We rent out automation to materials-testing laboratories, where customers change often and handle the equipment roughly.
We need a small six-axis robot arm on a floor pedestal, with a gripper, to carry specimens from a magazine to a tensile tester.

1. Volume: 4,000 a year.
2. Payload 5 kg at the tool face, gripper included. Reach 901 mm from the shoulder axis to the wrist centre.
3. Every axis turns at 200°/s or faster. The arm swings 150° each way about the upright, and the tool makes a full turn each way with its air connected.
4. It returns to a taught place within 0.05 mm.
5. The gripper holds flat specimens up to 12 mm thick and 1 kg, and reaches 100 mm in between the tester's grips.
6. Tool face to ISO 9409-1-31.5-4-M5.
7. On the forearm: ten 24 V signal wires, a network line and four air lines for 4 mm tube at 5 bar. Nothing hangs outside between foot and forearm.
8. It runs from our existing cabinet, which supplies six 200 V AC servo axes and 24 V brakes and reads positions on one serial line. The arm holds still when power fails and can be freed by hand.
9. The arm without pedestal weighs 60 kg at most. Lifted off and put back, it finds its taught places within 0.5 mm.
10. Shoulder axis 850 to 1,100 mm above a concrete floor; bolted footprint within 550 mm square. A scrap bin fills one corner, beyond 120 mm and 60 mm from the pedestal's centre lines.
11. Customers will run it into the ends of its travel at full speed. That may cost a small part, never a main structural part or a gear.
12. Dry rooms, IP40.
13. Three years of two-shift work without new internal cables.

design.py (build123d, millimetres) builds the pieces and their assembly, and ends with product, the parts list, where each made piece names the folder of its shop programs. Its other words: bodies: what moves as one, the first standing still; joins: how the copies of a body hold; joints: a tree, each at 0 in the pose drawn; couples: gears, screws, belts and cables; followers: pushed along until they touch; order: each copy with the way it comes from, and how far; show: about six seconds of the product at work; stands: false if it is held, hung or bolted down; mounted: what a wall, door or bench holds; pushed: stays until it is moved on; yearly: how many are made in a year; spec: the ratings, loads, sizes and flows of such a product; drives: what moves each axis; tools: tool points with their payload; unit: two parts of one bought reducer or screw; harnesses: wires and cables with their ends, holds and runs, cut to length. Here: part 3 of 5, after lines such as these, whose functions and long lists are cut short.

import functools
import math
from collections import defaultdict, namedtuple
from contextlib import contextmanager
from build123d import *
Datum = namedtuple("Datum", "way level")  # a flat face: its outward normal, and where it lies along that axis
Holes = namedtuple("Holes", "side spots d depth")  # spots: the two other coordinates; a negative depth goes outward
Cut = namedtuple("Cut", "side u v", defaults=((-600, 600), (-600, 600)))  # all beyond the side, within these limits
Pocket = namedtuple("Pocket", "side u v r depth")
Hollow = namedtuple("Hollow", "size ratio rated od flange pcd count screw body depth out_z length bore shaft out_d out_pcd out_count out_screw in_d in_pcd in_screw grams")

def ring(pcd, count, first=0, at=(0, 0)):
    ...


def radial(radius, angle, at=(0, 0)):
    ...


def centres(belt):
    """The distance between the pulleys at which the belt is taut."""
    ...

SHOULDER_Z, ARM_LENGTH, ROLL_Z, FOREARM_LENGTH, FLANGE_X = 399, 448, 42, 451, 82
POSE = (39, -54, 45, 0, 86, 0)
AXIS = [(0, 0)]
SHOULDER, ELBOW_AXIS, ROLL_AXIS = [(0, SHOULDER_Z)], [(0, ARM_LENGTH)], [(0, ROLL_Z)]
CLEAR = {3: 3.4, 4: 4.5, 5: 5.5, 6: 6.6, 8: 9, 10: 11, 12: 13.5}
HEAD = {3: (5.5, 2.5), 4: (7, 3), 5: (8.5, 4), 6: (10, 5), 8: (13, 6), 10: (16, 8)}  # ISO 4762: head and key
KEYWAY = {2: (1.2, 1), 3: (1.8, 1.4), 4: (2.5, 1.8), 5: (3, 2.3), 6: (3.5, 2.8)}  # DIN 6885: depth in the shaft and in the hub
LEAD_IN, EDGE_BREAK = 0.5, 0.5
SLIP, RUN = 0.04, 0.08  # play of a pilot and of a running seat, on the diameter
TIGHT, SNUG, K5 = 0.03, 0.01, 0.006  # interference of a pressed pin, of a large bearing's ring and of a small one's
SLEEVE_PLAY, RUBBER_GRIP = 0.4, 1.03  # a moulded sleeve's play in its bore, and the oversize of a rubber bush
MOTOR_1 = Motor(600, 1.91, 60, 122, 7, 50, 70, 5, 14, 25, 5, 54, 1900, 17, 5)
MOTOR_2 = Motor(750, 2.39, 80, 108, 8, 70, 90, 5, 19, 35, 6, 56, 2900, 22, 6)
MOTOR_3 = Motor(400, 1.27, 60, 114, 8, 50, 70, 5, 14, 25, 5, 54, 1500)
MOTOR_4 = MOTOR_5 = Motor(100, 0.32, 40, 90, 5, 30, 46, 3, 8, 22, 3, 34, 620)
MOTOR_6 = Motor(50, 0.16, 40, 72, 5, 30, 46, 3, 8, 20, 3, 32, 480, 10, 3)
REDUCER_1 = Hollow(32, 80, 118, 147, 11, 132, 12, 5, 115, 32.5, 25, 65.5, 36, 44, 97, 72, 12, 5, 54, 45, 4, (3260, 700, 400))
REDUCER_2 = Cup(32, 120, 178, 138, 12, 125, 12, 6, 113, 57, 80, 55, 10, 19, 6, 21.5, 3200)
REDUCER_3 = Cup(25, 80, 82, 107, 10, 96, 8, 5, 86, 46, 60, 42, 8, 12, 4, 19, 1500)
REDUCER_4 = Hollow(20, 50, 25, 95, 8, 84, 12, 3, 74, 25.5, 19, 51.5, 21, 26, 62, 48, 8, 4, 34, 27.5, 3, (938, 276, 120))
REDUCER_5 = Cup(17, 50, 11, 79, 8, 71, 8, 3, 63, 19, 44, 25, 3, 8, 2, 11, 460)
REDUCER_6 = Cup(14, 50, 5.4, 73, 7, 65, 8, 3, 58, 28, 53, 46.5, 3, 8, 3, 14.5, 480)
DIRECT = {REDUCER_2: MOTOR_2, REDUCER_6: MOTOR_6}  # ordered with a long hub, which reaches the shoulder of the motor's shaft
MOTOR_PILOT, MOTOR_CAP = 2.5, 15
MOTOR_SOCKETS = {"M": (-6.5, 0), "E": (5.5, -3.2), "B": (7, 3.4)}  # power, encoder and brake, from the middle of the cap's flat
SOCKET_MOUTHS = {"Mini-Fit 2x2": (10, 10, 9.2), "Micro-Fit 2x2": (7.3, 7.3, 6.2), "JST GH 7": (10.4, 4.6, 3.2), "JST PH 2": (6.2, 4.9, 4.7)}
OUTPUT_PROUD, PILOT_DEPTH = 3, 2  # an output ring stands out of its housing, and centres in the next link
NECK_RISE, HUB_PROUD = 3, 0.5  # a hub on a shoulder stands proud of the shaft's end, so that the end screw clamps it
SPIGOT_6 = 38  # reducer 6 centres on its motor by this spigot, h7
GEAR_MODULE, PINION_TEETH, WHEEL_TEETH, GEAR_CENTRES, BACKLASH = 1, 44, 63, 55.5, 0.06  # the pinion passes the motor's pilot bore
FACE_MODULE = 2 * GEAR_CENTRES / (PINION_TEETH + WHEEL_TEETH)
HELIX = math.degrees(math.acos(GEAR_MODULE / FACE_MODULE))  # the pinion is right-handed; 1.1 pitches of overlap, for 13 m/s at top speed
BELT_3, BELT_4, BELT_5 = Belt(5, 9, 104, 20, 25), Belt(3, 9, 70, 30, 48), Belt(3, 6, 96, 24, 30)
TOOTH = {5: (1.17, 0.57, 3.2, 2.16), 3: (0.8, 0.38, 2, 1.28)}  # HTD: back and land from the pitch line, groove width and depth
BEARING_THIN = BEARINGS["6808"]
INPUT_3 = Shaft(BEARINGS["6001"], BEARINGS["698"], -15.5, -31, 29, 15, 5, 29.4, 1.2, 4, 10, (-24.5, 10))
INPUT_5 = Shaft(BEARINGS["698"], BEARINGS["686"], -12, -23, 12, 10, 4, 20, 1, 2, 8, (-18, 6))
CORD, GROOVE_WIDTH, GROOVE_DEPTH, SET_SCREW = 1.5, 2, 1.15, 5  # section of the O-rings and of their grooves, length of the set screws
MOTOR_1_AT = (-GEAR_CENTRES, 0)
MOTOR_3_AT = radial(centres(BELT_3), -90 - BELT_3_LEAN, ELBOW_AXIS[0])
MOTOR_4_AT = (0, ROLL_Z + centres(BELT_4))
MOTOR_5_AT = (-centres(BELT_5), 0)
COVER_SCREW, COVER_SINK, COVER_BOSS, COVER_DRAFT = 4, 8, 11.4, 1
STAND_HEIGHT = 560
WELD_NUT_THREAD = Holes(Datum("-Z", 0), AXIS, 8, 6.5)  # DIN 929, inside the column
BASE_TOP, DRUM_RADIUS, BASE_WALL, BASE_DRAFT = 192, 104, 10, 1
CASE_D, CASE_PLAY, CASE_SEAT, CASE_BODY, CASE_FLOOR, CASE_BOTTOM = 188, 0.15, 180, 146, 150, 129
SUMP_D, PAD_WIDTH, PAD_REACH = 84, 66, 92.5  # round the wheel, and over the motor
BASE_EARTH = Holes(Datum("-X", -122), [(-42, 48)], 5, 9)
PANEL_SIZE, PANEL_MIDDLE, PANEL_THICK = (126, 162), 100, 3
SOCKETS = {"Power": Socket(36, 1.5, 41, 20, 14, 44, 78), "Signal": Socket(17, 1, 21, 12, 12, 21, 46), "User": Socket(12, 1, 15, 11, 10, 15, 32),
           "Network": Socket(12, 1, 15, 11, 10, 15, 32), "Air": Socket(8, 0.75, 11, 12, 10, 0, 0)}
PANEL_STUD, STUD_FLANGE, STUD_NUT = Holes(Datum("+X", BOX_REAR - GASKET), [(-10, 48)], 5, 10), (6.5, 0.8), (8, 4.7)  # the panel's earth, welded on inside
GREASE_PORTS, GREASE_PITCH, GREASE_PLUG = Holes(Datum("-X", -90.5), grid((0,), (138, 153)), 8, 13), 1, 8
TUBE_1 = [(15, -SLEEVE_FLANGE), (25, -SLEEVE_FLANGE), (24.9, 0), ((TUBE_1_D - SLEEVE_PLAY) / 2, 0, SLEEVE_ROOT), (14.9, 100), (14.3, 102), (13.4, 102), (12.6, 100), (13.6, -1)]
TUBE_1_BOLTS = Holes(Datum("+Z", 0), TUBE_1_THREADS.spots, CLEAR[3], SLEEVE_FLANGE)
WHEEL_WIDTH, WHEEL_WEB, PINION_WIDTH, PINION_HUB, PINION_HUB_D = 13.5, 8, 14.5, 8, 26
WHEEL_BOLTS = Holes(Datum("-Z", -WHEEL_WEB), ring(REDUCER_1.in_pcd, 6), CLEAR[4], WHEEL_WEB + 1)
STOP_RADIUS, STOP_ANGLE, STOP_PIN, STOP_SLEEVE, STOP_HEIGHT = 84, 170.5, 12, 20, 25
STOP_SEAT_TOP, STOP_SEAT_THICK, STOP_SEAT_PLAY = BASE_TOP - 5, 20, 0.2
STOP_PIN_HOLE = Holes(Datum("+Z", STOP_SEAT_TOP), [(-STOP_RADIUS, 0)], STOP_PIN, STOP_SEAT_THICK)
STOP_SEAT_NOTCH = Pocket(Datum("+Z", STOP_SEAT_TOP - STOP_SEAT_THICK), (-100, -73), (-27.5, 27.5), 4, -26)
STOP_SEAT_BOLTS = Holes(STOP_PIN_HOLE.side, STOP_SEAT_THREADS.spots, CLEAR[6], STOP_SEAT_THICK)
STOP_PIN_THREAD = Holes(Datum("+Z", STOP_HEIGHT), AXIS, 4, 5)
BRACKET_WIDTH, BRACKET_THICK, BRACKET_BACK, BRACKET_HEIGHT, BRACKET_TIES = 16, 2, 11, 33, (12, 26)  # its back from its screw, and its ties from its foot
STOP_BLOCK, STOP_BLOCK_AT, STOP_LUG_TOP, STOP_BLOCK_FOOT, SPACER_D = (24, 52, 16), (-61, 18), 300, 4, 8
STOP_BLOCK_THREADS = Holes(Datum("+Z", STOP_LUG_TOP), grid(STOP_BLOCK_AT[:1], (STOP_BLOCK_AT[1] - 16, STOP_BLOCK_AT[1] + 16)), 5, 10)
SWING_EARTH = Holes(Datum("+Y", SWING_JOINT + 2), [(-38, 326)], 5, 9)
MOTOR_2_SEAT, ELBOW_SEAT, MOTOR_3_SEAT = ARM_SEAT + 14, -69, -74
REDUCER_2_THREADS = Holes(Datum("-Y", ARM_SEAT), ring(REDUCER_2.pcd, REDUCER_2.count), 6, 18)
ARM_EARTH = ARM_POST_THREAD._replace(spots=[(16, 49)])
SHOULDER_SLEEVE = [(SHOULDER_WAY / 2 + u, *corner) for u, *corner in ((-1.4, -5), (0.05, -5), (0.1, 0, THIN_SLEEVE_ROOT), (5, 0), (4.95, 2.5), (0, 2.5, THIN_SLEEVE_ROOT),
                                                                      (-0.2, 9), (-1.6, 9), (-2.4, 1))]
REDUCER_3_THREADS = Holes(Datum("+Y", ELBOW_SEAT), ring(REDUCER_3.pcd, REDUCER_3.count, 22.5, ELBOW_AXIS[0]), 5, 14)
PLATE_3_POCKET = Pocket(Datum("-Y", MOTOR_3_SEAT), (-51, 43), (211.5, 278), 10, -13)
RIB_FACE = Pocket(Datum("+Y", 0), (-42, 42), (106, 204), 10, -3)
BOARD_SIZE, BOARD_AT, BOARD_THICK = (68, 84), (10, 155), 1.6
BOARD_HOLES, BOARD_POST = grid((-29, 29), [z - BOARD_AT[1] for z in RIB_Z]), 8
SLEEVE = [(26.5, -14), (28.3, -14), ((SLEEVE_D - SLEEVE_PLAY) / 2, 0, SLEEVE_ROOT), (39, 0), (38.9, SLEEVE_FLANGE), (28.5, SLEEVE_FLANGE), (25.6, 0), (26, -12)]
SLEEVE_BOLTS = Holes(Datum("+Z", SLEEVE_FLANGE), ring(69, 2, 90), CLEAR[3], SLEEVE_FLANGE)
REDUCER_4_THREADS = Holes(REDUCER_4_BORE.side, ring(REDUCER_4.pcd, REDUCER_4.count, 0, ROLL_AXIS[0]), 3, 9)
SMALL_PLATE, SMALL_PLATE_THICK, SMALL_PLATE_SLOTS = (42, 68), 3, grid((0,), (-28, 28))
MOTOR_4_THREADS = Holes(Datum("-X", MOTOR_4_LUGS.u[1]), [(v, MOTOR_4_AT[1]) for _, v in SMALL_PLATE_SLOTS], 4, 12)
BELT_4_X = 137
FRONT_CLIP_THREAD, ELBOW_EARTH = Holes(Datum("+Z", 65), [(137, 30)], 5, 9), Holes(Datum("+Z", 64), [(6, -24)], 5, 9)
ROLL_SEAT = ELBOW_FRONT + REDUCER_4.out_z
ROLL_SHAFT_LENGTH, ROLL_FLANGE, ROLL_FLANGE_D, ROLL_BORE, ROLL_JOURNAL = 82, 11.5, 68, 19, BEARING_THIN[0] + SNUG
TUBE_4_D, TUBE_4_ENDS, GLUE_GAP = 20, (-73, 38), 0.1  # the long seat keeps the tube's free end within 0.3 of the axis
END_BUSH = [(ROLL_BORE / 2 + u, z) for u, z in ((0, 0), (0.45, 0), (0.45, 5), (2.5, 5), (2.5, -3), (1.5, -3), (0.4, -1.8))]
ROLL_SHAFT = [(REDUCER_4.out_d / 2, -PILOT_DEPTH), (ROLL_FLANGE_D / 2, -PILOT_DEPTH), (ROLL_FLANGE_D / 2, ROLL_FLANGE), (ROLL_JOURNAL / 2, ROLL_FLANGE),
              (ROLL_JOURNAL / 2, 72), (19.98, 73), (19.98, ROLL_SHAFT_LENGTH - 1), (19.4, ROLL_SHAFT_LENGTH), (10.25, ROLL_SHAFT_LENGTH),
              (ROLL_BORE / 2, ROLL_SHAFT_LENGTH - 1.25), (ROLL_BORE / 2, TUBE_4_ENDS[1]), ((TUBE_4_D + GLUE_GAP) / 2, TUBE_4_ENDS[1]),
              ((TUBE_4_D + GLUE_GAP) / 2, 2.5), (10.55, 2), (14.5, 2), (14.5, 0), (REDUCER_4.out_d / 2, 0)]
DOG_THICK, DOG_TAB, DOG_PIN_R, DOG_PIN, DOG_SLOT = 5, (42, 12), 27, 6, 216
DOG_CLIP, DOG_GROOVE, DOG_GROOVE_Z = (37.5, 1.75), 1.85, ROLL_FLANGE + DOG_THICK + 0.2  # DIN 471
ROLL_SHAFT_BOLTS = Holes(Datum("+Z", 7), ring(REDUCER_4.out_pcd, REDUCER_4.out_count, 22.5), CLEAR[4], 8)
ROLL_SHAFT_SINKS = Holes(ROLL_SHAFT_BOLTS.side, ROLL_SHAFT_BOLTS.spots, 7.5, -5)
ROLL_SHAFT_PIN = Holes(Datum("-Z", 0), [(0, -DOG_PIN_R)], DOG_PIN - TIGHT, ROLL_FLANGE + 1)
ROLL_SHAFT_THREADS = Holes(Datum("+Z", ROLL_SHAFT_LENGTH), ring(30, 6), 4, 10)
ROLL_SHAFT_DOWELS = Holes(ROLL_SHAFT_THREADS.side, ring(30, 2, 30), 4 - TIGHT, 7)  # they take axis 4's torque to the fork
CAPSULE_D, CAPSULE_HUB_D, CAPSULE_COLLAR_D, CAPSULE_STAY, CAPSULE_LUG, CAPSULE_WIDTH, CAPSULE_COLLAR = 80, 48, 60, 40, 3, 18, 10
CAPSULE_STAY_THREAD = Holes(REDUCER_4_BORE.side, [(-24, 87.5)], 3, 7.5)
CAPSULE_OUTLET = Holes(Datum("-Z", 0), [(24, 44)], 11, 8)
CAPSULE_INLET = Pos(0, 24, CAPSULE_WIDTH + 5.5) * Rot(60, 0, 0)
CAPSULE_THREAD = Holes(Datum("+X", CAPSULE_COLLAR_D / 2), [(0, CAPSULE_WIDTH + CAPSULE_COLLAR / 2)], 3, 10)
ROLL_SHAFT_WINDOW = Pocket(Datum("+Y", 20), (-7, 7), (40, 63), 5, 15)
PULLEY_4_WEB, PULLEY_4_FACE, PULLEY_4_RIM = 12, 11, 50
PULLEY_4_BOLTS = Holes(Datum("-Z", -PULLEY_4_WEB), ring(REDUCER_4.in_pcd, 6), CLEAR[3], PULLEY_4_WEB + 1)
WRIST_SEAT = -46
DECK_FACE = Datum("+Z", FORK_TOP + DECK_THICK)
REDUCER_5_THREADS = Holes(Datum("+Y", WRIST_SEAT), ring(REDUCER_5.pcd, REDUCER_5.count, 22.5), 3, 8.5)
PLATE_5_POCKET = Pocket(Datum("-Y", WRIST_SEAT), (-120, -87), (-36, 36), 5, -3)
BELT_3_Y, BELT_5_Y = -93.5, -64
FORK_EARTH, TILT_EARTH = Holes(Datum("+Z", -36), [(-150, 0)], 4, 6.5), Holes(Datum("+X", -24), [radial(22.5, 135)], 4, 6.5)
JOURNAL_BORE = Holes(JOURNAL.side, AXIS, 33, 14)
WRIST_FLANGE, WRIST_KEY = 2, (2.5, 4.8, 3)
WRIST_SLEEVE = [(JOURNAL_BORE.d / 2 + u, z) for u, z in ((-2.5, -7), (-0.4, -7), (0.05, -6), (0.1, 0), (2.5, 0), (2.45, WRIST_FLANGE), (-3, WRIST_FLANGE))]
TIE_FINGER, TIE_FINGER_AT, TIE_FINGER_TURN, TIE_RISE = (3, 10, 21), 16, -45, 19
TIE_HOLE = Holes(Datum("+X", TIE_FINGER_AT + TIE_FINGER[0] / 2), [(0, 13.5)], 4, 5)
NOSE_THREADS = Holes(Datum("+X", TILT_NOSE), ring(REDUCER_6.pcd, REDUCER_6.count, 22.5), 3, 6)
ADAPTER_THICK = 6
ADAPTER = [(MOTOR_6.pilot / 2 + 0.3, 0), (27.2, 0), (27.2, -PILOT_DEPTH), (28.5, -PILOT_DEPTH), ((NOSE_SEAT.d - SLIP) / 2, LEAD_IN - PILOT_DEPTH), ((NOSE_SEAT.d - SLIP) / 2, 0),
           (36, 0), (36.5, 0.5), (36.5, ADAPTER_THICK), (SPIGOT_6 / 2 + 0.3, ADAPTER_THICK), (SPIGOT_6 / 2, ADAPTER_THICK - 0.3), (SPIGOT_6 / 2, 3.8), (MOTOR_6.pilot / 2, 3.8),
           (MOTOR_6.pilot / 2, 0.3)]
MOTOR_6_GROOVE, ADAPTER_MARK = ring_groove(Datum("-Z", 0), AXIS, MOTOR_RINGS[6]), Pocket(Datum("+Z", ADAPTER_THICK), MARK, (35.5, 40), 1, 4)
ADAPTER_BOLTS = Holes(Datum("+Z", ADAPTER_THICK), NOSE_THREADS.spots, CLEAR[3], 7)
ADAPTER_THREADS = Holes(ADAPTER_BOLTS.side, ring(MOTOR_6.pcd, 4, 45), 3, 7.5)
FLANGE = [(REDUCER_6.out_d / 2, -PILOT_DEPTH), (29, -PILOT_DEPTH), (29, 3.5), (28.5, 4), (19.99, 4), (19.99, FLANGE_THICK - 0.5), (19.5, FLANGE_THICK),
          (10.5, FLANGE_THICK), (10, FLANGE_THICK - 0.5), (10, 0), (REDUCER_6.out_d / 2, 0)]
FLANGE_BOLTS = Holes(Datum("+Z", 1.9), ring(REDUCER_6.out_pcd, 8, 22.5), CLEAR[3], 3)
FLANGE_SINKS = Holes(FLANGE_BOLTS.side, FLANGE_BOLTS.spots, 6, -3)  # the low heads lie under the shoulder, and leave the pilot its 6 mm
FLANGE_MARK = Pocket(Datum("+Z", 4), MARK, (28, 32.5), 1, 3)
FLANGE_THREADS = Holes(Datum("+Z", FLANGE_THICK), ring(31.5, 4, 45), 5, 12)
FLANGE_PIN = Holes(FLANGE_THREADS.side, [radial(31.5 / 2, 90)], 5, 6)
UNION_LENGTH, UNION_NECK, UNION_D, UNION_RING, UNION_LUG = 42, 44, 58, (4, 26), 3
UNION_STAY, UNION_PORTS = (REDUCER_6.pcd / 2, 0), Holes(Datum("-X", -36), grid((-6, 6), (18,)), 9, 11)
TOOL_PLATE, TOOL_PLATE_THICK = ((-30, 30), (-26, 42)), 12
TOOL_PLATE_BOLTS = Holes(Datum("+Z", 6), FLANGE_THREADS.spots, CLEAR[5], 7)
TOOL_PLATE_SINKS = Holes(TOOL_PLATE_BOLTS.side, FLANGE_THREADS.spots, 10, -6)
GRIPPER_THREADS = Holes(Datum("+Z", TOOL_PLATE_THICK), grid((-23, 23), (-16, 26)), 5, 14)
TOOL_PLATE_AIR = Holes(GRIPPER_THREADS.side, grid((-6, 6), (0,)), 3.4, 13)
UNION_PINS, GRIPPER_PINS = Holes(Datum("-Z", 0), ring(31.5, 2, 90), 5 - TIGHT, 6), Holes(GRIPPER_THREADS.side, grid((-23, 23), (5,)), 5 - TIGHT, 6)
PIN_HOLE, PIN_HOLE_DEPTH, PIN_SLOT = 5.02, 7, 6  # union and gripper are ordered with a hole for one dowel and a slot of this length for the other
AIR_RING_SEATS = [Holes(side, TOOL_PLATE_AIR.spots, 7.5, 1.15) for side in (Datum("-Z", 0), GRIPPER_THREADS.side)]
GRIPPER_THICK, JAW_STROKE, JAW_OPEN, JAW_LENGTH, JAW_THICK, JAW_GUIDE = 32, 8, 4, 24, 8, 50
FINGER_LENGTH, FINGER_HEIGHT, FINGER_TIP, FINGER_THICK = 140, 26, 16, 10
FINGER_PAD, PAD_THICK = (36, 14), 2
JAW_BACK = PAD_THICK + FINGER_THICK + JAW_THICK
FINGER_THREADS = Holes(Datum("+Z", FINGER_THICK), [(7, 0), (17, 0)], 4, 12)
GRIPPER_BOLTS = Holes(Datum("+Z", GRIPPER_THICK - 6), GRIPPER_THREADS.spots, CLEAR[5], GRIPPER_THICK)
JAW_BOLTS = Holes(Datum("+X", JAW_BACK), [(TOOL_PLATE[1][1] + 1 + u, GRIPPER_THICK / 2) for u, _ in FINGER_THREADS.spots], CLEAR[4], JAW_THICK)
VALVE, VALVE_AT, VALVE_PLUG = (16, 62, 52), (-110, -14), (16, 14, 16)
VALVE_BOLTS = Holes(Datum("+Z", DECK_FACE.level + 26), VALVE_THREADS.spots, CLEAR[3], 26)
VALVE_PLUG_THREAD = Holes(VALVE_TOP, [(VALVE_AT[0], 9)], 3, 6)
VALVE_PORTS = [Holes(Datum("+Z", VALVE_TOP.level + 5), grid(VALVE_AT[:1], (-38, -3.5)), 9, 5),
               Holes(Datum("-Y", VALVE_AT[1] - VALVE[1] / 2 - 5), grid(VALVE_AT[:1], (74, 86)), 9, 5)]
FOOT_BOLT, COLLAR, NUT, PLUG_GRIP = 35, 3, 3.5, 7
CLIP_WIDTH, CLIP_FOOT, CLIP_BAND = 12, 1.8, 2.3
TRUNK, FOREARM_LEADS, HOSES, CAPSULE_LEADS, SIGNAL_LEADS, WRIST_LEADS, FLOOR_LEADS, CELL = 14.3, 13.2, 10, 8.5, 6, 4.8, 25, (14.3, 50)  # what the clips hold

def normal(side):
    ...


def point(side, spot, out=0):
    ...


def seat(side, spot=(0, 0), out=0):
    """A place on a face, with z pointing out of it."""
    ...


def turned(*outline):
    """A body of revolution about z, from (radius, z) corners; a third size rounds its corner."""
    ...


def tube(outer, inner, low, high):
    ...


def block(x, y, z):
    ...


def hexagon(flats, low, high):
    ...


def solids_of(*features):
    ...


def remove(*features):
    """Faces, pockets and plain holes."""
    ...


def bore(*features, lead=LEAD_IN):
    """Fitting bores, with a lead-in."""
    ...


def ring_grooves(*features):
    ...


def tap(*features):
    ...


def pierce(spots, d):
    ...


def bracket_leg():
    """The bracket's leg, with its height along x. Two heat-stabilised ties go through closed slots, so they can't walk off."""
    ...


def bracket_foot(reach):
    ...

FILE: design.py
def make_tie_bracket():
    heel = BRACKET_BACK - 2 * BRACKET_THICK
    with BuildPart() as bracket:
        extrude(bracket_foot(heel), BRACKET_THICK)
        revolve(bracket.faces().sort_by(Axis.X)[-1], Axis((heel, 0, 2 * BRACKET_THICK), (0, -1, 0)), 90)
        extrude(Plane((BRACKET_BACK, 0, 0), (0, 0, 1), (-1, 0, 0)) * bracket_leg(), BRACKET_THICK)
    return bracket.part


def make_dog_ring():
    """Floats on the roll shaft: its tab meets the fixed pin, then the shaft's pin runs on to the end of the slot."""
    with BuildPart() as dog:
        with BuildSketch():
            Circle(ROLL_FLANGE_D / 2)
            Rectangle(DOG_TAB[1], DOG_TAB[0], align=(Align.CENTER, Align.MIN))
            pierce(AXIS, BEARING_THIN[0] + 0.2)
            SlotArc(Edge.make_three_point_arc(*(radial(DOG_PIN_R, k * DOG_SLOT / 2 - 90) for k in (-1, 0, 1))), DOG_PIN + 0.6, mode=Mode.SUBTRACT)
        extrude(amount=DOG_THICK)
    return dog.part


def make_stop_block():
    """The pad on the swing's lug; its screws' heads lie under half its height."""
    length, width, height = STOP_BLOCK
    hole, sink = SPACER_D / RUBBER_GRIP / 2, 5.5
    well = turned((0, 0), (hole - 0.1, 0), (hole, STOP_BLOCK_FOOT), (sink, STOP_BLOCK_FOOT), (sink + 0.7, height), (0, height))
    with BuildPart() as stop:
        with BuildSketch(Plane.XY.offset(STOP_LUG_TOP)):
            with Locations(STOP_BLOCK_AT):
                RectangleRounded(length, width, 5)
        extrude(amount=height, taper=1)
        add([well.moved(seat(STOP_BLOCK_THREADS.side, spot)) for spot in STOP_BLOCK_THREADS.spots], mode=Mode.SUBTRACT)
    return stop.part


def stop_seat_blank():
    """It fills the notch in the gear case, whose flanks take the blow."""
    (_, back), (right, left) = STOP_SEAT_NOTCH.u, STOP_SEAT_NOTCH.v
    with BuildPart() as blank:
        with BuildSketch(Plane(seat(STOP_SEAT_NOTCH.side))):
            with Locations((back - STOP_SEAT_PLAY, 0)):
                RectangleRounded(PAD_REACH, left - right - 2 * STOP_SEAT_PLAY, STOP_SEAT_NOTCH.r, align=(Align.MAX, Align.CENTER))
            Circle(PAD_REACH, mode=Mode.INTERSECT)
        extrude(amount=STOP_SEAT_THICK)
    return blank.part


def make_stop_seat():
    with BuildPart() as holder:
        add(stop_seat_blank())
        bore(STOP_PIN_HOLE)
        remove(STOP_SEAT_BOLTS)
    return holder.part


def stop_pin_outline():
    r, low = (STOP_PIN - SLIP) / 2, -STOP_PIN_HOLE.depth
    return [(0, low), (r - 1, low), (r, low + 1), (r, STOP_HEIGHT - 1), (r - 1, STOP_HEIGHT), (0, STOP_HEIGHT)]


def make_swing_stop_pin():
    with BuildPart() as pin:
        add(revolved(stop_pin_outline()))
        tap(STOP_PIN_THREAD)
    return pin.part


def make_encoder_board():
    with BuildPart() as board:
        with BuildSketch():
            RectangleRounded(*BOARD_SIZE, 3)
            pierce(BOARD_HOLES, 3.2)
        extrude(amount=BOARD_THICK)
    return board.part


# ---------------------------------------------------------------- Gears, shafts and sleeves

def gear_tip(teeth):
    return FACE_MODULE * teeth / 2 + GEAR_MODULE


def gear_turn(teeth, height):
    """The angle by which helical teeth wind over this height."""
    return math.degrees(2 * height * math.tan(math.radians(HELIX)) / (FACE_MODULE * teeth))


def gear_face(teeth):
    """Involute teeth of 20 degrees square to the flank, cut across the axis; one points along x."""
    pitch, angle = FACE_MODULE * teeth / 2, math.atan(math.tan(math.radians(20)) * FACE_MODULE / GEAR_MODULE)
    flank = []
    for r in (pitch - 1.25 * GEAR_MODULE, pitch, gear_tip(teeth)):
        roll = math.acos(pitch * math.cos(angle) / r)
        flank.append((r, math.degrees((math.pi * FACE_MODULE / 2 - BACKLASH) / (2 * pitch) + math.tan(angle) - angle - math.tan(roll) + roll)))
    edges, step = [], 360 / teeth
    for k in range(teeth):
        up, down = [radial(r, k * step - a) for r, a in flank], [radial(r, k * step + a) for r, a in flank[::-1]]
        edges += [Edge.make_three_point_arc(*up), Edge.make_line(up[-1], down[0]), Edge.make_three_point_arc(*down),
                  Edge.make_line(down[-1], radial(flank[0][0], (k + 1) * step - flank[0][1]))]
    return Face(Wire(edges))


def helical_teeth(teeth, hand, low, high):
    return Solid.extrude_linear_with_rotation(gear_face(teeth).moved(Pos(0, 0, low)), (0, 0, low), (0, 0, high - low), hand * gear_turn(teeth, high - low))


def keyway(shaft, key, low, high):
    return block((0, shaft / 2 + KEYWAY[key][1]), (-key / 2, key / 2), (low, high))


def wheel_bore():
    hub, hole, low = REDUCER_1.in_d / 2, REDUCER_1.bore / 2, PILOT_DEPTH - WHEEL_WIDTH
    return [(hub + LEAD_IN, PILOT_DEPTH), (hub, PILOT_DEPTH - LEAD_IN), (hub, 0), (hole, 0), (hole, -WHEEL_WEB), (hub, -WHEEL_WEB), (hub, low)]


def make_wheel():
    with BuildPart() as wheel:
        add(helical_teeth(WHEEL_TEETH, -1, PILOT_DEPTH - WHEEL_WIDTH, PILOT_DEPTH))
        add(turned((0, PILOT_DEPTH), *wheel_bore(), (0, PILOT_DEPTH - WHEEL_WIDTH)), mode=Mode.SUBTRACT)
        remove(WHEEL_BOLTS)
    return wheel.part


def pinion_bore():
    """H7: the pinion slides onto its key, and the end screw clamps it against the shaft's shoulder."""
    r = MOTOR_1.shaft / 2 + SNUG
    return [(r + LEAD_IN, PINION_WIDTH), (r, PINION_WIDTH - LEAD_IN), (r, LEAD_IN - PINION_HUB), (r + LEAD_IN, -PINION_HUB)]


def make_pinion():
    with BuildPart() as pinion:
        add(helical_teeth(PINION_TEETH, 1, 0, PINION_WIDTH))
        add(tube(PINION_HUB_D, 0, -PINION_HUB, 0))
        add(turned((0, PINION_WIDTH), *pinion_bore(), (0, -PINION_HUB)), mode=Mode.SUBTRACT)
        add(keyway(MOTOR_1.shaft, MOTOR_1.key, -PINION_HUB, PINION_WIDTH), mode=Mode.SUBTRACT)
    return pinion.part


def shaft_seats(shaft):
    """Radius, from and to of what is ground: the seats of the fixed bearing, of the seal's lip and of the floating bearing."""
    shoulder = shaft.seat + shaft.bearing[2]
    return [((shaft.bearing[0] + K5) / 2, shaft.seat - LEAD_IN, shoulder), (shaft.collar / 2, shoulder, LEAD_IN), ((shaft.nose[0] + K5) / 2, shaft.inner, shaft.inner + shaft.nose[2])]


def shaft_outline(shaft, stock=0):
    (tight, shoulder), (collar, _), (nose, tip) = ((r + stock, end) for r, _, end in shaft_seats(shaft))
    slip = shaft.bearing[0] / 2 - SNUG
    return [(0, shaft.outer), (slip - LEAD_IN, shaft.outer), (slip, shaft.outer + LEAD_IN), (slip, shaft.seat - LEAD_IN), (tight, shaft.seat), (tight, shoulder),
            (collar, shoulder), (collar, -LEAD_IN - 2 * stock), (collar - LEAD_IN - stock, LEAD_IN), (slip, LEAD_IN), (slip, shaft.inner - 0.3), (slip - 0.3, shaft.inner),
            (nose, shaft.inner), (nose, tip - LEAD_IN - stock), (nose - LEAD_IN - stock, tip), (0, tip)]


def key_seats(shaft):
    return [Plane((shaft.bearing[0] / 2 - KEYWAY[shaft.key][0], 0, z), (0, 0, 1), (1, 0, 0)) for z in shaft.keys]


def input_shaft(shaft):
    with BuildPart() as part:
        add(turned(*shaft_outline(shaft)))
        with BuildSketch(*key_seats(shaft)):
            SlotOverall(shaft.key_length, shaft.key - TIGHT)  # DIN 6885, P9
        extrude(amount=shaft.key, mode=Mode.SUBTRACT)
    return part.part


def make_input_shaft_3():
    return input_shaft(INPUT_3)


def make_input_shaft_5():
    return input_shaft(INPUT_5)


def pulley_radius(belt, teeth):
    return belt.pitch * teeth / (2 * math.pi) - TOOTH[belt.pitch][1]


def pulley_grooves(belt, teeth):
    _, _, width, depth = TOOTH[belt.pitch]
    with PolarLocations(pulley_radius(belt, teeth), teeth):
        SlotOverall(2 * depth, width, mode=Mode.SUBTRACT)


def roll_pulley_outline():
    r, hub, hole, rim = pulley_radius(BELT_4, BELT_4.large), REDUCER_4.in_d / 2, REDUCER_4.bore / 2, PULLEY_4_FACE - PULLEY_4_WEB
    return [(hole, -PULLEY_4_WEB), (r, -PULLEY_4_WEB), (r, rim), (PULLEY_4_RIM / 2, rim), (PULLEY_4_RIM / 2, PILOT_DEPTH), (hub + LEAD_IN, PILOT_DEPTH),
            (hub, PILOT_DEPTH - LEAD_IN), (hub, 0), (hole, 0)]


def make_roll_pulley():
    _, _, width, depth = TOOTH[BELT_4.pitch]
    with BuildPart() as pulley:
        add(turned(*roll_pulley_outline()))
        with BuildSketch(Plane.XY.offset(-PULLEY_4_WEB)):  # HTD 3M grooves
            with PolarLocations(pulley_radius(BELT_4, BELT_4.large), BELT_4.large):
                SlotOverall(2 * depth, width)
        extrude(amount=PULLEY_4_FACE, mode=Mode.SUBTRACT)
        remove(PULLEY_4_BOLTS)
    return pulley.part


def make_roll_shaft():
    with BuildPart() as shaft:
        add(turned(*ROLL_SHAFT))
        add(tube(BEARING_THIN[1], DOG_CLIP[0], DOG_GROOVE_Z, DOG_GROOVE_Z + DOG_GROOVE), mode=Mode.SUBTRACT)
        remove(ROLL_SHAFT_BOLTS, ROLL_SHAFT_SINKS, ROLL_SHAFT_PIN, ROLL_SHAFT_DOWELS, ROLL_SHAFT_WINDOW)
        tap(ROLL_SHAFT_THREADS)
    return shaft.part


def revolved(outline):
    with BuildPart() as part:
        with BuildSketch(Plane.XZ) as section:
            Polygon(*(corner[:2] for corner in outline), align=None)
            for r, z, blend in (corner for corner in outline if len(corner) == 3):
                fillet(section.vertices().sort_by_distance((r, z, 0))[0], blend)
        revolve(axis=Axis.Z)
    return part.part


def core_pins(holes):
    """Moulded holes, with draft."""
    return [turned((0, -holes.depth), (holes.d / 2 + 0.1, -holes.depth), (holes.d / 2, 0), (0, 0)).moved(seat(holes.side, spot)) for spot in holes.spots]


def flanged_sleeve(outline, bolts):
    with BuildPart() as sleeve:
        add(revolved(outline))
        add(core_pins(bolts), mode=Mode.SUBTRACT)
    return sleeve.part


def make_base_tube():
    return flanged_sleeve(TUBE_1, TUBE_1_BOLTS)


def make_elbow_sleeve():
    return flanged_sleeve(SLEEVE, SLEEVE_BOLTS)


def make_shoulder_sleeve():
    """A light press keeps it in the arm until the cable housing, half a millimetre beyond its flange, traps it."""
    return revolved(SHOULDER_SLEEVE)


def wrist_sleeve_blank():
    """As moulded, with the finger toward +x."""
    with BuildPart() as sleeve:
        add(revolved(WRIST_SLEEVE))
        with BuildSketch(Plane.XY.offset(WRIST_FLANGE)):  # finger
            with Locations((TIE_FINGER_AT, 0)):
                RectangleRounded(*TIE_FINGER[:2], 1)
        extrude(amount=TIE_FINGER[2], taper=COVER_DRAFT)
        fillet(sleeve.faces().filter_by(Plane.XY).sort_by(Axis.Z)[-2].inner_wires().sort_by(SortBy.LENGTH)[0].edges(), 0.8)
        with BuildSketch():  # key
            with PolarLocations(JOURNAL_BORE.d / 2 + 0.5, 1, 180 - TIE_FINGER_TURN):
                Rectangle(*WRIST_KEY[:2])
        extrude(amount=WRIST_KEY[2], dir=DOWN, taper=COVER_DRAFT)
    return sleeve.part


def make_wrist_sleeve():
    with BuildPart() as sleeve:
        add(wrist_sleeve_blank())
        remove(TIE_HOLE)
    return sleeve.part


def make_roll_tube():
    """Keeps the harness off the reducer's fast shaft; it is bonded into the roll shaft."""
    with BuildPart() as liner:
        with BuildSketch(Plane.XY.offset(TUBE_4_ENDS[0])):
            Circle(TUBE_4_D / 2)
            pierce(AXIS, ROLL_BORE)
        extrude(amount=TUBE_4_ENDS[1] - TUBE_4_ENDS[0])
    return liner.part


def make_motor_adapter():
    with BuildPart() as adapter:
        add(turned(*ADAPTER))
        remove(ADAPTER_BOLTS, ADAPTER_MARK)
        ring_grooves(MOTOR_6_GROOVE)
        tap(ADAPTER_THREADS)
    return adapter.part


def make_tool_flange():
    with BuildPart() as flange:
        add(turned(*FLANGE))
        remove(FLANGE_BOLTS, FLANGE_SINKS, FLANGE_PIN, FLANGE_MARK)
        tap(FLANGE_THREADS)
    return flange.part


def make_tool_plate():
    with BuildPart() as plate:
        add(solids_of(Pocket(GRIPPER_THREADS.side, *TOOL_PLATE, 4, TOOL_PLATE_THICK)))
        remove(TOOL_PLATE_BOLTS, TOOL_PLATE_SINKS, TOOL_PLATE_AIR, *AIR_RING_SEATS, UNION_PINS, GRIPPER_PINS)
        tap(GRIPPER_THREADS)
    return plate.part


def make_finger():
    half = [(0, FINGER_HEIGHT / 2), (FINGER_LENGTH / 2, FINGER_HEIGHT / 2), (FINGER_LENGTH, FINGER_TIP / 2)]
    with BuildPart() as finger:
        with BuildSketch() as flat:
            Polygon(*((x, -y) for x, y in half), *half[::-1], align=None)
            fillet(flat.vertices().group_by(Axis.X)[-1], 4)
        extrude(amount=FINGER_THICK)
        tap(FINGER_THREADS)
    return finger.part


def make_finger_pad():
    with BuildPart() as pad:
        with BuildSketch():
            with Locations((FINGER_LENGTH - FINGER_PAD[0] / 2 - 1, 0)):
                RectangleRounded(*FINGER_PAD, 3)
        extrude(amount=-PAD_THICK)
    return pad.part


# ---------------------------------------------------------------- Bought motors: the flange's face at z = 0, the shaft along z

def neck(m):
    return m.neck or m.shaft


def shaft_end(m):
    return Holes(Datum("+Z", m.reach), AXIS, m.end, 2 * m.end + 2)


def make_motor_case(m):
    with BuildPart() as case:
        with BuildSketch():
            RectangleRounded(m.square, m.square, m.square / 10)
            pierce(ring(m.pcd, 4, 45), CLEAR[m.screw])
        extrude(amount=-m.flange)
        with BuildSketch(Plane.XY.offset(-m.flange)):
            RegularPolygon(m.square / 2, 8, major_radius=False, rotation=22.5)
        extrude(amount=m.flange + MOTOR_CAP - m.length)
        add(tube(m.pilot - SLIP, 0, 0, MOTOR_PILOT))
        add([tube(m.square - 6, 0, -m.length, -m.flange), tube(neck(m) + RUN, 0, -m.flange, MOTOR_PILOT)], mode=Mode.SUBTRACT)
    return case.part


def make_motor_stator(m):
    return tube(m.square - 6, m.square / 2 + 1, -0.6 * m.length, -m.flange - 2)


def make_motor_brake(m):
    return tube(m.square - 6, m.shaft + RUN, MOTOR_CAP - m.length, -0.6 * m.length - 2)


def make_motor_rotor(m):
    with BuildPart() as rotor:
        add([tube(m.shaft, 0, MOTOR_CAP - m.length - 4, m.reach), tube(neck(m), 0, -m.flange - 5, NECK_RISE), tube(m.square / 2, 0, 3 - 0.6 * m.length, -m.flange - 5)])
        chamfer(rotor.edges().group_by(Axis.Z)[-1], LEAD_IN)
        with BuildSketch(Plane((m.shaft / 2 - KEYWAY[m.key][0], 0, 0.7 * m.reach - 1), (0, 0, 1), (1, 0, 0))):  # its key
            SlotOverall(0.6 * m.reach, m.key)
        extrude(amount=m.key)
        if m.end:
            remove(shaft_end(m))
    return rotor.part


def cap_flat(m):
    return m.cap / 2 - 6


def motor_plugs(m):
    """Phases and earth have a 600 V power plug of their own, apart from the 24 V brake's."""
    return {"M": "Mini-Fit 2x2" if m.square > 40 else "Micro-Fit 2x2", "E": "JST GH 7", "B": "JST PH 2"}


def make_motor_encoder(m):
    """The encoder's cap, with the sockets for power, feedback and brake in a flat that faces x."""
    with BuildPart() as cap:
        add(tube(m.cap, 0, -m.length, MOTOR_CAP - m.length))
        remove(Cut(Datum("+X", cap_flat(m))), Holes(Datum("+Z", MOTOR_CAP - m.length), AXIS, m.shaft + 1, 5))
        for name, (y, rise) in MOTOR_SOCKETS.items():
            (width, height, depth), z = SOCKET_MOUTHS[motor_plugs(m)[name]], MOTOR_CAP / 2 - m.length + rise
            remove(Pocket(Datum("+X", cap_flat(m)), (y - width / 2, y + width / 2), (z - height / 2, z + height / 2), 0.2, depth))
    return cap.part


# ---------------------------------------------------------------- Bought strain wave units: the seat at z = 0, the output above it

def o_ring_bore(r):
    return math.floor(r.pcd - CLEAR[r.screw] - 5)


def spline_d(r):
    return min(r.out_d, 2.5 * r.size)


def output_z(r):
    """From and to of the output ring."""
    top = r.out_z if isinstance(r, Hollow) else r.length
    return top - 2 * r.out_screw - 1, top


def input_z(r):
    return r.out_z + 1 - r.length


def flange_holes(r):
    first = 0 if r.count == 12 else 22.5
    return Holes(Datum("+Z", r.flange - (r.screw if r is REDUCER_5 else 0)), ring(r.pcd, r.count, first), CLEAR[r.screw], r.flange)


def output_threads(r):
    count, first = getattr(r, "out_count", 8), 22.5 if r in (REDUCER_4, REDUCER_6) else 0
    return Holes(Datum("+Z", output_z(r)[1]), ring(r.out_pcd, count, first), r.out_screw, 2 * r.out_screw)


def input_threads(r):
    return Holes(Datum("-Z", input_z(r)), ring(r.in_pcd, 6), r.in_screw, 5)


def hub_thread(r):
    return Holes(Datum("+Y", r.shaft / 2 + SET_SCREW), [(0, r.hub - 2.3)], 3, SET_SCREW)


STAY_THREAD = Holes(Datum("+Z", REDUCER_6.flange), [UNION_STAY], 3, REDUCER_6.flange)

def make_reducer_housing(r):
    """Rigid spline and the outer ring of the crossed-roller bearing."""
    low, top = output_z(r)
    rear = -getattr(r, "depth", 0)
    with BuildPart() as housing:
        add(tube(r.body - SLIP, r.shaft + RUN, rear, top - OUTPUT_PROUD))
        add(tube(r.od - SLIP, r.shaft + RUN, 0, r.flange))
        add([tube(spline_d(r) + RUN, 0, min(rear + 4, 0), low), tube(r.out_d + RUN - SLIP, 0, low - 0.1, top)], mode=Mode.SUBTRACT)
        add(tube(o_ring_bore(r) + 2.8 * CORD, o_ring_bore(r), 0, 0.78 * CORD), mode=Mode.SUBTRACT)
        remove(flange_holes(r))
        if r is REDUCER_5:
            remove(flange_holes(r)._replace(d=6, depth=-r.screw))
        if r is REDUCER_6:
            add(tube(SPIGOT_6 - 2 * SNUG, spline_d(r) + RUN, -PILOT_DEPTH, 0))
            remove(STAY_THREAD)
    return housing.part


def make_reducer_output(r):
    """The bearing's inner ring and the flexible cup."""
    low, top = output_z(r)
    with BuildPart() as output:
        add(tube(r.out_d - SLIP, r.shaft + RUN if isinstance(r, Hollow) else 0, low, top))
        add(tube(spline_d(r), spline_d(r) - 1.6, min(5 - getattr(r, "depth", 0), 1), low))
        remove(output_threads(r))
        if shaft := {REDUCER_3: INPUT_3, REDUCER_5: INPUT_5}.get(r):
            bore(Holes(Datum("-Z", low), AXIS, shaft.nose[1], shaft.nose[2] + 0.5))
    return output.part


def make_wave_generator(r):
    cam = spline_d(r) - 1.6 - RUN
    with BuildPart() as generator:
        if isinstance(r, Hollow):
            add([tube(r.shaft, r.bore, input_z(r), r.out_z + 1), tube(r.in_d - SLIP, r.bore, input_z(r), input_z(r) + 5.5), tube(cam, r.bore, 5 - r.depth, 15 - r.depth)])
            remove(input_threads(r))
        elif r in DIRECT:
            shoulder = r.hub - HUB_PROUD - DIRECT[r].reach + NECK_RISE
            add([tube(r.shaft + 2 * SET_SCREW, r.shaft, shoulder, r.hub), tube(cam, r.shaft, 1, 1 + r.hub / 2)])
            add(keyway(r.shaft, r.key, shoulder, r.hub), mode=Mode.SUBTRACT)
        else:
            add([tube(r.shaft + 2 * SET_SCREW, r.shaft, LEAD_IN, r.hub), tube(cam, r.shaft, 1, 1 + r.hub / 2)])
            add(keyway(r.shaft, r.key, 0, r.hub), mode=Mode.SUBTRACT)
            remove(hub_thread(r)._replace(depth=SET_SCREW + 2))
    return generator.part


def make_o_ring(inner):
    return Solid.make_torus((inner + CORD) / 2, CORD / 2)


def make_v_ring(r):
    # Its lip bears on z = 0. Free, it is a tenth smaller; it is drawn stretched over the reducer
    return revolved([((r.body - SLIP) / 2 + u, z) for u, z in ((0, -6), (3.5, -6), (3.5, -3), (1.2, -2.5), (3.5, -0.4), (3.2, 0.2), (0, -2))])


# ---------------------------------------------------------------- Bought belts, pulleys, bearings and seals

def belt_point(belt, s, out):
    """The point s along the pitch line, clockwise from the top of the small pulley, and so far outside it."""
    c, (r1, r2) = centres(belt), (n * belt.pitch / (2 * math.pi) for n in (belt.small, belt.large))
    a = math.asin((r1 - r2) / c)
    run, wrap = c * math.cos(a), r2 * (math.pi - 2 * a)
    if s < run:
        return radial(s, -math.degrees(a), radial(r1 + out, 90 - math.degrees(a)))
    if s < run + wrap:
        return radial(r2 + out, 90 - math.degrees(a + (s - run) / r2), (c, 0))
    if s < 2 * run + wrap:
        return radial(s - run - wrap, 180 + math.degrees(a), radial(r2 + out, math.degrees(a) - 90, (c, 0)))
    return radial(r1 + out, math.degrees(a - (s - 2 * run - wrap) / r1) - 90)


def pulley_turns(belt):
    """The angles at which both pulleys have a groove under a tooth."""
    teeth = sorted(belt_point(belt, (k + 0.5) * belt.pitch, 0) for k in range(belt.teeth))
    return [math.degrees(math.atan2(y, x - c)) for (x, y), c in ((teeth[0], 0), (teeth[-1], centres(belt)))]


def make_belt(belt):
    back, land, width, depth = TOOTH[belt.pitch]
    half = [(0.47 * width, 0), (0.4 * width, 0.58 * depth), (0.17 * width, 0.9 * depth)]
    tooth = [(-u, h) for u, h in half] + half[::-1]
    c, (r1, r2) = centres(belt), (pulley_radius(belt, n) + land + back for n in (belt.small, belt.large))
    a = math.degrees(math.acos((r1 - r2) / c))
    with BuildPart() as loop:
        with BuildSketch():
            with BuildLine():
                small = ThreePointArc(radial(r1, a), (-r1, 0), radial(r1, -a))
                large = ThreePointArc(radial(r2, -a, (c, 0)), (c + r2, 0), radial(r2, a, (c, 0)))
                Line(small @ 1, large @ 0)
                Line(large @ 1, small @ 0)
            make_face()
            Polygon(*[belt_point(belt, (k + 0.5) * belt.pitch + u, -land - h) for k in range(belt.teeth) for u, h in tooth][::-1], align=None, mode=Mode.SUBTRACT)
        extrude(amount=belt.width / 2, both=True)
    return loop.part


def set_screw_thread(belt, teeth, shaft):
    root = pulley_radius(belt, teeth) - TOOTH[belt.pitch][3]
    return Holes(Datum("+Y", root), AXIS, 3, root - shaft / 2)


def make_pulley(belt, teeth, shaft, key):
    """Only the motor's pulley has flanges, so the belt slides onto the other from the side."""
    r, face = pulley_radius(belt, teeth), (belt.width + 1) / 2
    with BuildPart() as pulley:
        with BuildSketch():
            Circle(r)
            pulley_grooves(belt, teeth)
        extrude(amount=face, both=True)
        if teeth == belt.small:
            add([tube(2 * r + 4, 0, z, z + 0.8) for z in (face, -face - 0.8)])
        add([tube(shaft, 0, -2 * face, 2 * face), keyway(shaft, key, -2 * face, 2 * face)], mode=Mode.SUBTRACT)
        remove(Holes(Datum("+Y", r + 1), AXIS, 3, r))
    return pulley.part


def make_key(shaft):
    with BuildPart() as key:
        with BuildSketch():
            SlotOverall(shaft.key_length, shaft.key)
        extrude(amount=shaft.key)
    return key.part


def make_inner_ring(bearing):
    inner, outer, width = bearing
    return tube(inner + 0.32 * (outer - inner), inner, 0, width)


def make_outer_ring(bearing):
    inner, outer, width = bearing
    return tube(outer, inner + 0.32 * (outer - inner) + 0.4, 0, width)


def make_circlip(groove, band, lug, thick):
    """DIN 471, or with a negative band and lug DIN 472."""
    eyes = [radial((groove + lug) / 2, way * math.degrees(math.asin((groove / 6 + abs(lug)) / (groove + lug))) - 90) for way in (-1, 1)]
    with BuildPart() as clip:
        with BuildSketch():
            Circle(groove / 2 + max(band, 0))
            Circle(groove / 2 + min(band, 0), mode=Mode.SUBTRACT)
            Rectangle(groove / 5, groove, align=(Align.CENTER, Align.MAX), mode=Mode.SUBTRACT)
            with Locations(eyes):
                Circle(abs(lug) / 2 - 0.05)
            pierce(eyes, 2)
        extrude(amount=thick)
    return clip.part


def make_lip_seal(shaft, bore, width):
    """Its open side, toward the grease, lies on z = 0."""
    inner, outer, web = shaft / 2, bore / 2, width - 1.4
    return revolved([(outer - 1.2, 0), (outer, 0), (outer, width), (inner + 1, width), (inner - 0.2, 1.5), (inner + 0.8, 0.5), (inner + 2, 0.5), (inner + 2.4, web), (outer - 1.2, web)])


# ---------------------------------------------------------------- Bought fasteners and fittings

def shank(d, length):
    return [(0, -length), (0.39 * d, -length), (d / 2, 0.12 * d - length), (d / 2, 0)]


def make_screw(d, length, low=False):
    """ISO 4762, or with a low head DIN 7984."""
    head, key = HEAD[d]
    height = d - low
    with BuildPart() as screw:
        add(turned(*shank(d, length), (head / 2, 0), (head / 2, 0.9 * height), (0.45 * head, height), (0, height)))
        add(hexagon(key - low / 2, 0.45 * height, height), mode=Mode.SUBTRACT)
    return screw.part


def make_grease_plug():
    with BuildPart() as plug:
        add(turned(*shank(GREASE_PORTS.d, GREASE_PLUG), (0, 0)))
        add(hexagon(4, -4, 0), mode=Mode.SUBTRACT)
    return plug.part


def make_button_screw(d, length):
    with BuildPart() as screw:
        with BuildSketch(Plane.XZ):
            with BuildLine():
                side = Polyline((0.39 * d, 0.55 * d), (0, 0.55 * d), *shank(d, length), (0.95 * d, 0), (0.95 * d, 0.08 * d))
                RadiusArc(side @ 1, side @ 0, -1.1 * d)
            make_face()
        revolve(axis=Axis.Z)
        add(hexagon(d / 2 + 0.5, 0.2 * d, d), mode=Mode.SUBTRACT)
    return screw.part


def make_sems(screw, washer):
    """The washer's face is at z = 0."""
    outer, _, thick = washer
    with BuildPart() as both:
        add([screw.moved(Pos(0, 0, thick)), tube(outer, 0, 0, thick)])
    return both.part


def make_set_screw():
    with BuildPart() as screw:
        add(turned(*shank(3, SET_SCREW), (0, 0)))
        add(hexagon(1.5, -2, 0), mode=Mode.SUBTRACT)
    return screw.part


def make_foot_bolt():
    with BuildPart() as bolt:
        add([turned(*shank(12, FOOT_BOLT), (0, 0)), hexagon(18, 0, 7.5).rotate(Axis.Z, 30)])
    return bolt.part


def make_washer(outer, inner, thick):
    return tube(outer, inner, 0, thick)


def make_dowel(d, length):
    return revolved([(0, 0), (0.4 * d, 0), (d / 2, d / 10), (d / 2, length - d / 10), (0.4 * d, length), (0, length)])


def post_thread(d, length):
    return Holes(Datum("+Z", length), AXIS, d, min(2 * d + 1, length - 1))


def make_post(d, length):
    with BuildPart() as post:
        add([turned(*shank(d, d + 3), (0, 0)), hexagon({3: 5.5, 5: 8}[d], 0, length)])
        remove(post_thread(d, length))
    return post.part


def make_eye_bolt():
    with BuildPart() as bolt:
        add(turned(*shank(8, 13), (10, 0), (10, 4), (6, 6), (0, 6)))
        with Locations(Plane.XZ.shift_origin((0, 0, 18))):
            Torus(14, 4)
    return bolt.part


def make_weld_nut():
    with BuildPart() as nut:
        add(hexagon(14, 0, WELD_NUT_THREAD.depth))
        remove(WELD_NUT_THREAD)
    return nut.part


def make_earth_stud():
    d, (flange, thick) = PANEL_STUD.d, STUD_FLANGE
    return revolved([(0, 0), (flange / 2, 0), (flange / 2, thick), *((r, thick - z) for r, z in shank(d, PANEL_STUD.depth - thick)[::-1])])


def make_nut():
    with BuildPart() as nut:
        add(hexagon(STUD_NUT[0], 0, STUD_NUT[1]))
        remove(Holes(Datum("-Z", 0), AXIS, PANEL_STUD.d, STUD_NUT[1]))
    return nut.part


def make_eye_plug():
    with BuildPart() as plug:
        add(turned(*shank(8, 10), (12, 0), (12, 1.5), (11, 2.5), (0, 2.5)))
        add(hexagon(4, 0.5, 3), mode=Mode.SUBTRACT)
    return plug.part


def make_buffer(b):
    return revolved([*shank(b.thread.d, b.stud), (b.d / 2, 0), (b.d / 2 - 0.5, b.height), (0, b.height)])


def make_stop_sleeve():
    return tube(STOP_SLEEVE, STOP_PIN / RUBBER_GRIP, 0, STOP_HEIGHT)


def make_end_bush():
    return revolved(END_BUSH)


def make_spacer():
    return tube(SPACER_D, 5.3, 0, STOP_BLOCK_FOOT)


def make_bush(outer, inner, length, rim, bead=0):
    """A rubber bush or plug that is pushed into a bore as far as its rim; a bead springs out behind the wall."""
    r = RUBBER_GRIP * outer / 2
    nose = [(inner / 2, -length - 2.5), (r - 1, -length - 2.5), (r + bead, -length - 0.6), (r, -length)] if bead else [(inner / 2, -length), (r - 1, -length), (r, 2 - length)]
    return revolved([*nose, (r, 0), (rim / 2, 0), (rim / 2, 1.5), (inner / 2, 1.5)])


def clip_eye(d):
    """The middle of what a P-clip holds, from its screw."""
    return Vector(d / 2 + 7.5, 0, d / 2 + CLIP_BAND)


def make_clip(d):
    eye = clip_eye(d)
    with BuildPart() as clip:
        with BuildSketch(Plane.XZ):
            with Locations((eye.X, eye.Z)):
                Circle(eye.Z)
            with Locations((-CLIP_WIDTH / 2, 0)):
                Rectangle(eye.X + CLIP_WIDTH / 2, CLIP_FOOT, align=Align.MIN)
            pierce([(eye.X, eye.Z)], d)
        extrude(amount=CLIP_WIDTH / 2, both=True)
        remove(Holes(Datum("+Z", CLIP_FOOT), AXIS, 5.3, CLIP_FOOT))
    return clip.part


def make_cell():
    return tube(CELL[0], 0, -CELL[1] / 2, CELL[1] / 2)


def make_socket(s):
    """The panel's outer face is at z = 0. An electric socket is rear-mounting, so it goes in with its wires on."""
    with BuildPart() as socket:
        add(tube(s.thread, 0, -s.rear, s.front))
        if s.plug:
            add(hexagon(s.collar, -PANEL_THICK - COLLAR, -PANEL_THICK))
            remove(Holes(Datum("+Z", s.front), AXIS, s.thread - 3, 7))
        else:
            add(hexagon(s.collar, 0, COLLAR))
            remove(Holes(Datum("+Z", s.front), AXIS, 2.5, s.front + s.rear))
    return socket.part


def make_lock_nut(s):
    with BuildPart() as nut:
        add(hexagon(s.collar, 0, NUT))
        remove(Holes(Datum("+Z", NUT), AXIS, s.thread, NUT))
    return nut.part


def make_plug(s):
    """Screwed onto its socket, whose mouth is at z = 0."""
    r = s.plug / 2
    return revolved([(0, 0), (s.thread / 2, 0), (s.thread / 2, -PLUG_GRIP), (r, -PLUG_GRIP), (r, 0.2 * s.reach), (0.88 * r, 0.22 * s.reach), (0.88 * r, 0.68 * s.reach),
                     (0.66 * r, 0.75 * s.reach), (0.6 * r, s.reach), (0, s.reach)])


def make_dust_cap():
    return make_plug(SOCKETS["Network"]._replace(reach=3))


def make_twist_capsule_case():
    """The coil of flat cables inside isn't drawn"""
    y, z = CAPSULE_STAY_THREAD.spots[0]
    with BuildPart() as case:
        for spot, width, thick in (((y, z - ROLL_Z), 7, CAPSULE_LUG), (*CAPSULE_OUTLET.spots, CAPSULE_OUTLET.d, CAPSULE_OUTLET.depth)):
            with BuildSketch():
                SlotCenterPoint(Vector(spot) / 2, spot, width)
            extrude(amount=thick)
        add(tube(CAPSULE_D, 0, 0, CAPSULE_WIDTH - LEAD_IN))
        remove(Holes(CAPSULE_OUTLET.side, AXIS, CAPSULE_HUB_D + 1, CAPSULE_WIDTH), Holes(CAPSULE_OUTLET.side, [(y, z - ROLL_Z)], CLEAR[3], CAPSULE_LUG))
    return case.part


def make_twist_capsule_hub():
    with BuildPart() as hub:
        add(tube(CAPSULE_HUB_D, ROLL_JOURNAL + RUN, 0, CAPSULE_WIDTH))
        add(tube(CAPSULE_COLLAR_D, ROLL_JOURNAL + RUN, CAPSULE_WIDTH, CAPSULE_WIDTH + CAPSULE_COLLAR))
        add(block(ROLL_SHAFT_WINDOW.u, (-6, 20), (0, 20)).moved(CAPSULE_INLET), mode=Mode.SUBTRACT)
        remove(CAPSULE_THREAD._replace(depth=CAPSULE_THREAD.depth + 1))
    return hub.part


# ---------------------------------------------------------------- Bought air parts

def make_valve():
    length, width, height = VALVE
    with BuildPart() as valve:
        with BuildSketch(Plane(seat(DECK_FACE, VALVE_AT))):
            RectangleRounded(length, width, 2)
        extrude(amount=height)
        remove(VALVE_BOLTS, VALVE_BOLTS._replace(d=6.2, depth=-height), VALVE_PLUG_THREAD)
        add(solids_of(*VALVE_PORTS))
    return valve.part


def make_valve_plug():
    with BuildPart() as plug:
        Box(*VALVE_PLUG, align=(Align.CENTER, Align.CENTER, Align.MIN))
        fillet(plug.edges().filter_by(Axis.Z), 2)
        add(tube(3, 0, -5, 0))
    return plug.part


def hole_and_slot(side, spots, d=PIN_HOLE, depth=PIN_HOLE_DEPTH, length=PIN_SLOT):
    """The hole sets the place; the slot points at it, and sets only the angle."""
    hole, slot = spots
    remove(Holes(side, [hole], d, depth))
    with BuildSketch(toward(side, slot, hole)) as outline:
        SlotOverall(length, d)
    extrude(outline.sketch, -depth, mode=Mode.SUBTRACT)


def make_rotary_union_rotor():
    with BuildPart() as rotor:
        add(tube(UNION_NECK, 0, 0, UNION_LENGTH))
        add(tube(20 - SLIP, 0, -3, 0))  # centres in the flange's recess
        add(tube(UNION_D, 0, UNION_RING[1] + 0.5, UNION_LENGTH))
        remove(Holes(Datum("+Z", UNION_LENGTH), FLANGE_THREADS.spots, CLEAR[5], UNION_LENGTH), Holes(Datum("-Z", 0), FLANGE_PIN.spots, 5 + SLIP, 7))
        remove(Holes(Datum("+Z", UNION_LENGTH), TOOL_PLATE_AIR.spots, TOOL_PLATE_AIR.d, 25))
        hole_and_slot(Datum("+Z", UNION_LENGTH), UNION_PINS.spots)
    return rotor.part


def make_rotary_union_stator():
    with BuildPart() as stator:
        with BuildSketch(Plane.XY.offset(UNION_RING[0])):  # lug for the stay
            SlotCenterPoint((UNION_D / 2, 0), UNION_STAY, 7)
            pierce([UNION_STAY], CLEAR[3])
        extrude(amount=UNION_LUG)
        add(tube(UNION_D, UNION_NECK + RUN, *UNION_RING))
        add(solids_of(UNION_PORTS))
    return stator.part


def jaw_guide(x, way=1, play=0):
    """The T-section of a jaw's carriage. The two lie side by side and pass each other; their rollers aren't drawn"""
    front, z = TOOL_PLATE[1][1], GRIPPER_THICK / 2 + 7.5 * way
    return [block(x, (front - 10 - play, front - 4 + play), (z - 6 - play, z + 6 + play)), block(x, (front - 5, front + 0.5), (z - 3.5 - play, z + 3.5 + play))]


def make_gripper_body():
    with BuildPart() as body:
        add(solids_of(Pocket(Datum("+Z", GRIPPER_THICK), *TOOL_PLATE, 3, GRIPPER_THICK)))
        for way in (-1, 1):
            add(jaw_guide(TOOL_PLATE[0], way, RUN / 2), mode=Mode.SUBTRACT)
        hole_and_slot(Datum("-Z", 0), GRIPPER_PINS.spots)
        remove(GRIPPER_BOLTS, GRIPPER_BOLTS._replace(d=9.5, depth=-GRIPPER_THICK), TOOL_PLATE_AIR._replace(side=Datum("-Z", 0)))
    return body.part


def make_gripper_jaw():
    """Drawn shut."""
    front, z = TOOL_PLATE[1][1] + 1, GRIPPER_THICK / 2
    with BuildPart() as jaw:
        add([*jaw_guide((JAW_BACK - JAW_GUIDE, JAW_BACK)), block((PAD_THICK, JAW_BACK), (front - 1, front), (z + 4, z + 11))])
        add(block((JAW_BACK - JAW_THICK, JAW_BACK), (front, front + JAW_LENGTH), (z - 7, z + 11)))
        remove(JAW_BOLTS)
    return jaw.part


# ---------------------------------------------------------------- Frames of the links, in the pose

X, Y, Z, BACK, RIGHT, DOWN = (1, 0, 0), (0, 1, 0), (0, 0, 1), (-1, 0, 0), (0, -1, 0), (0, 0, -1)
FLIP = Rot(180, 0, 0)
FLOOR = Pos(0, 0, 0)
ON_BASE = Pos(0, 0, STAND_HEIGHT) * Rot(0, 0, 90)
ON_SWING = ON_BASE * Rot(0, 0, POSE[0])
ON_ARM = ON_SWING * Pos(0, 0, SHOULDER_Z) * Rot(0, POSE[1], 0)
ON_ELBOW = ON_ARM * Pos(0, 0, ARM_LENGTH) * Rot(0, POSE[2], 0)
ON_FORK = ON_ELBOW * Pos(FOREARM_LENGTH, 0, ROLL_Z) * Rot(POSE[3], 0, 0)
ON_TILT = ON_FORK * Rot(0, POSE[4], 0)
ON_FLANGE = ON_TILT * Rot(POSE[5], 0, 0)
LINKS = ("base", "swing", "lower arm", "elbow", "forearm", "tilt", "flange")
MOTORS = {1: MOTOR_1, 2: MOTOR_2, 3: MOTOR_3, 4: MOTOR_4, 5: MOTOR_5, 6: MOTOR_6}
REDUCERS = {1: REDUCER_1, 2: REDUCER_2, 3: REDUCER_3, 4: REDUCER_4, 5: REDUCER_5, 6: REDUCER_6}
REDUCER_AT = {1: ON_BASE * Pos(0, 0, BASE_TOP), 2: ON_ARM * seat(REDUCER_2_THREADS.side), 3: ON_ARM * seat(REDUCER_3_THREADS.side, *ELBOW_AXIS),
              4: ON_ELBOW * seat(REDUCER_4_THREADS.side, *ROLL_AXIS), 5: ON_FORK * seat(REDUCER_5_THREADS.side), 6: ON_TILT * seat(NOSE_THREADS.side, out=ADAPTER_THICK)}


def toward(side, spot, other):
    return Plane(point(side, spot), point(side, other) - point(side, spot), normal(side)).location


PLATE_AT = {3: ON_ARM * toward(PLATE_3_POCKET.side, MOTOR_3_AT, *ELBOW_AXIS),
            4: ON_ELBOW * toward(Datum("+X", MOTOR_4_THREADS.side.level - SMALL_PLATE_THICK), MOTOR_4_AT, *ROLL_AXIS),
            5: ON_FORK * toward(PLATE_5_POCKET.side, MOTOR_5_AT, *AXIS)}
MOTOR_AT = {1: ON_BASE * Pos(*MOTOR_1_AT, CASE_BOTTOM), 2: ON_ARM * seat(Datum("-Y", MOTOR_2_SEAT)) * Rot(0, 0, 180), 3: PLATE_AT[3] * Rot(0, 0, 180),
            4: PLATE_AT[4] * Rot(0, 0, 90), 5: PLATE_AT[5] * Rot(0, 0, 180), 6: ON_TILT * seat(NOSE_THREADS.side)}
BELT_RISE = {3: MOTOR_3_SEAT - BELT_3_Y, 4: BELT_4_X - MOTOR_4_THREADS.side.level + SMALL_PLATE_THICK, 5: WRIST_SEAT - BELT_5_Y}
ROLL_SHAFT_AT = ON_FORK * seat(Datum("+X", ROLL_SEAT - FOREARM_LENGTH))
CAPSULE_AT = ON_ELBOW * seat(CAPSULE_STAY_THREAD.side, *ROLL_AXIS, CAPSULE_STAY)
CAPSULE_HUB_AT = CAPSULE_AT * Rot(0, 0, POSE[3])
TOOL_AT = ON_FLANGE * seat(Datum("+X", FLANGE_X))
UNION_AT = ON_TILT * seat(Datum("+X", FLANGE_X))
GRIPPER_AT = TOOL_AT * Pos(0, 0, UNION_LENGTH + TOOL_PLATE_THICK)
BOARD_PLACE = ON_ARM * seat(RIB_FACE.side, BOARD_AT, BOARD_POST)
EARTHS = {"Base earth": ("Base", "base", ON_BASE, BASE_EARTH), "Swing earth": ("Swing cable housing", "swing", ON_SWING, SWING_EARTH),
          "Arm earth": ("Lower arm", "lower arm", ON_ARM, ARM_EARTH), "Elbow earth": ("Elbow housing", "elbow", ON_ELBOW, ELBOW_EARTH),
          "Fork earth": ("Forearm fork", "forearm", ON_FORK, FORK_EARTH), "Tilt earth": ("Tilt housing", "tilt", ON_TILT, TILT_EARTH)}
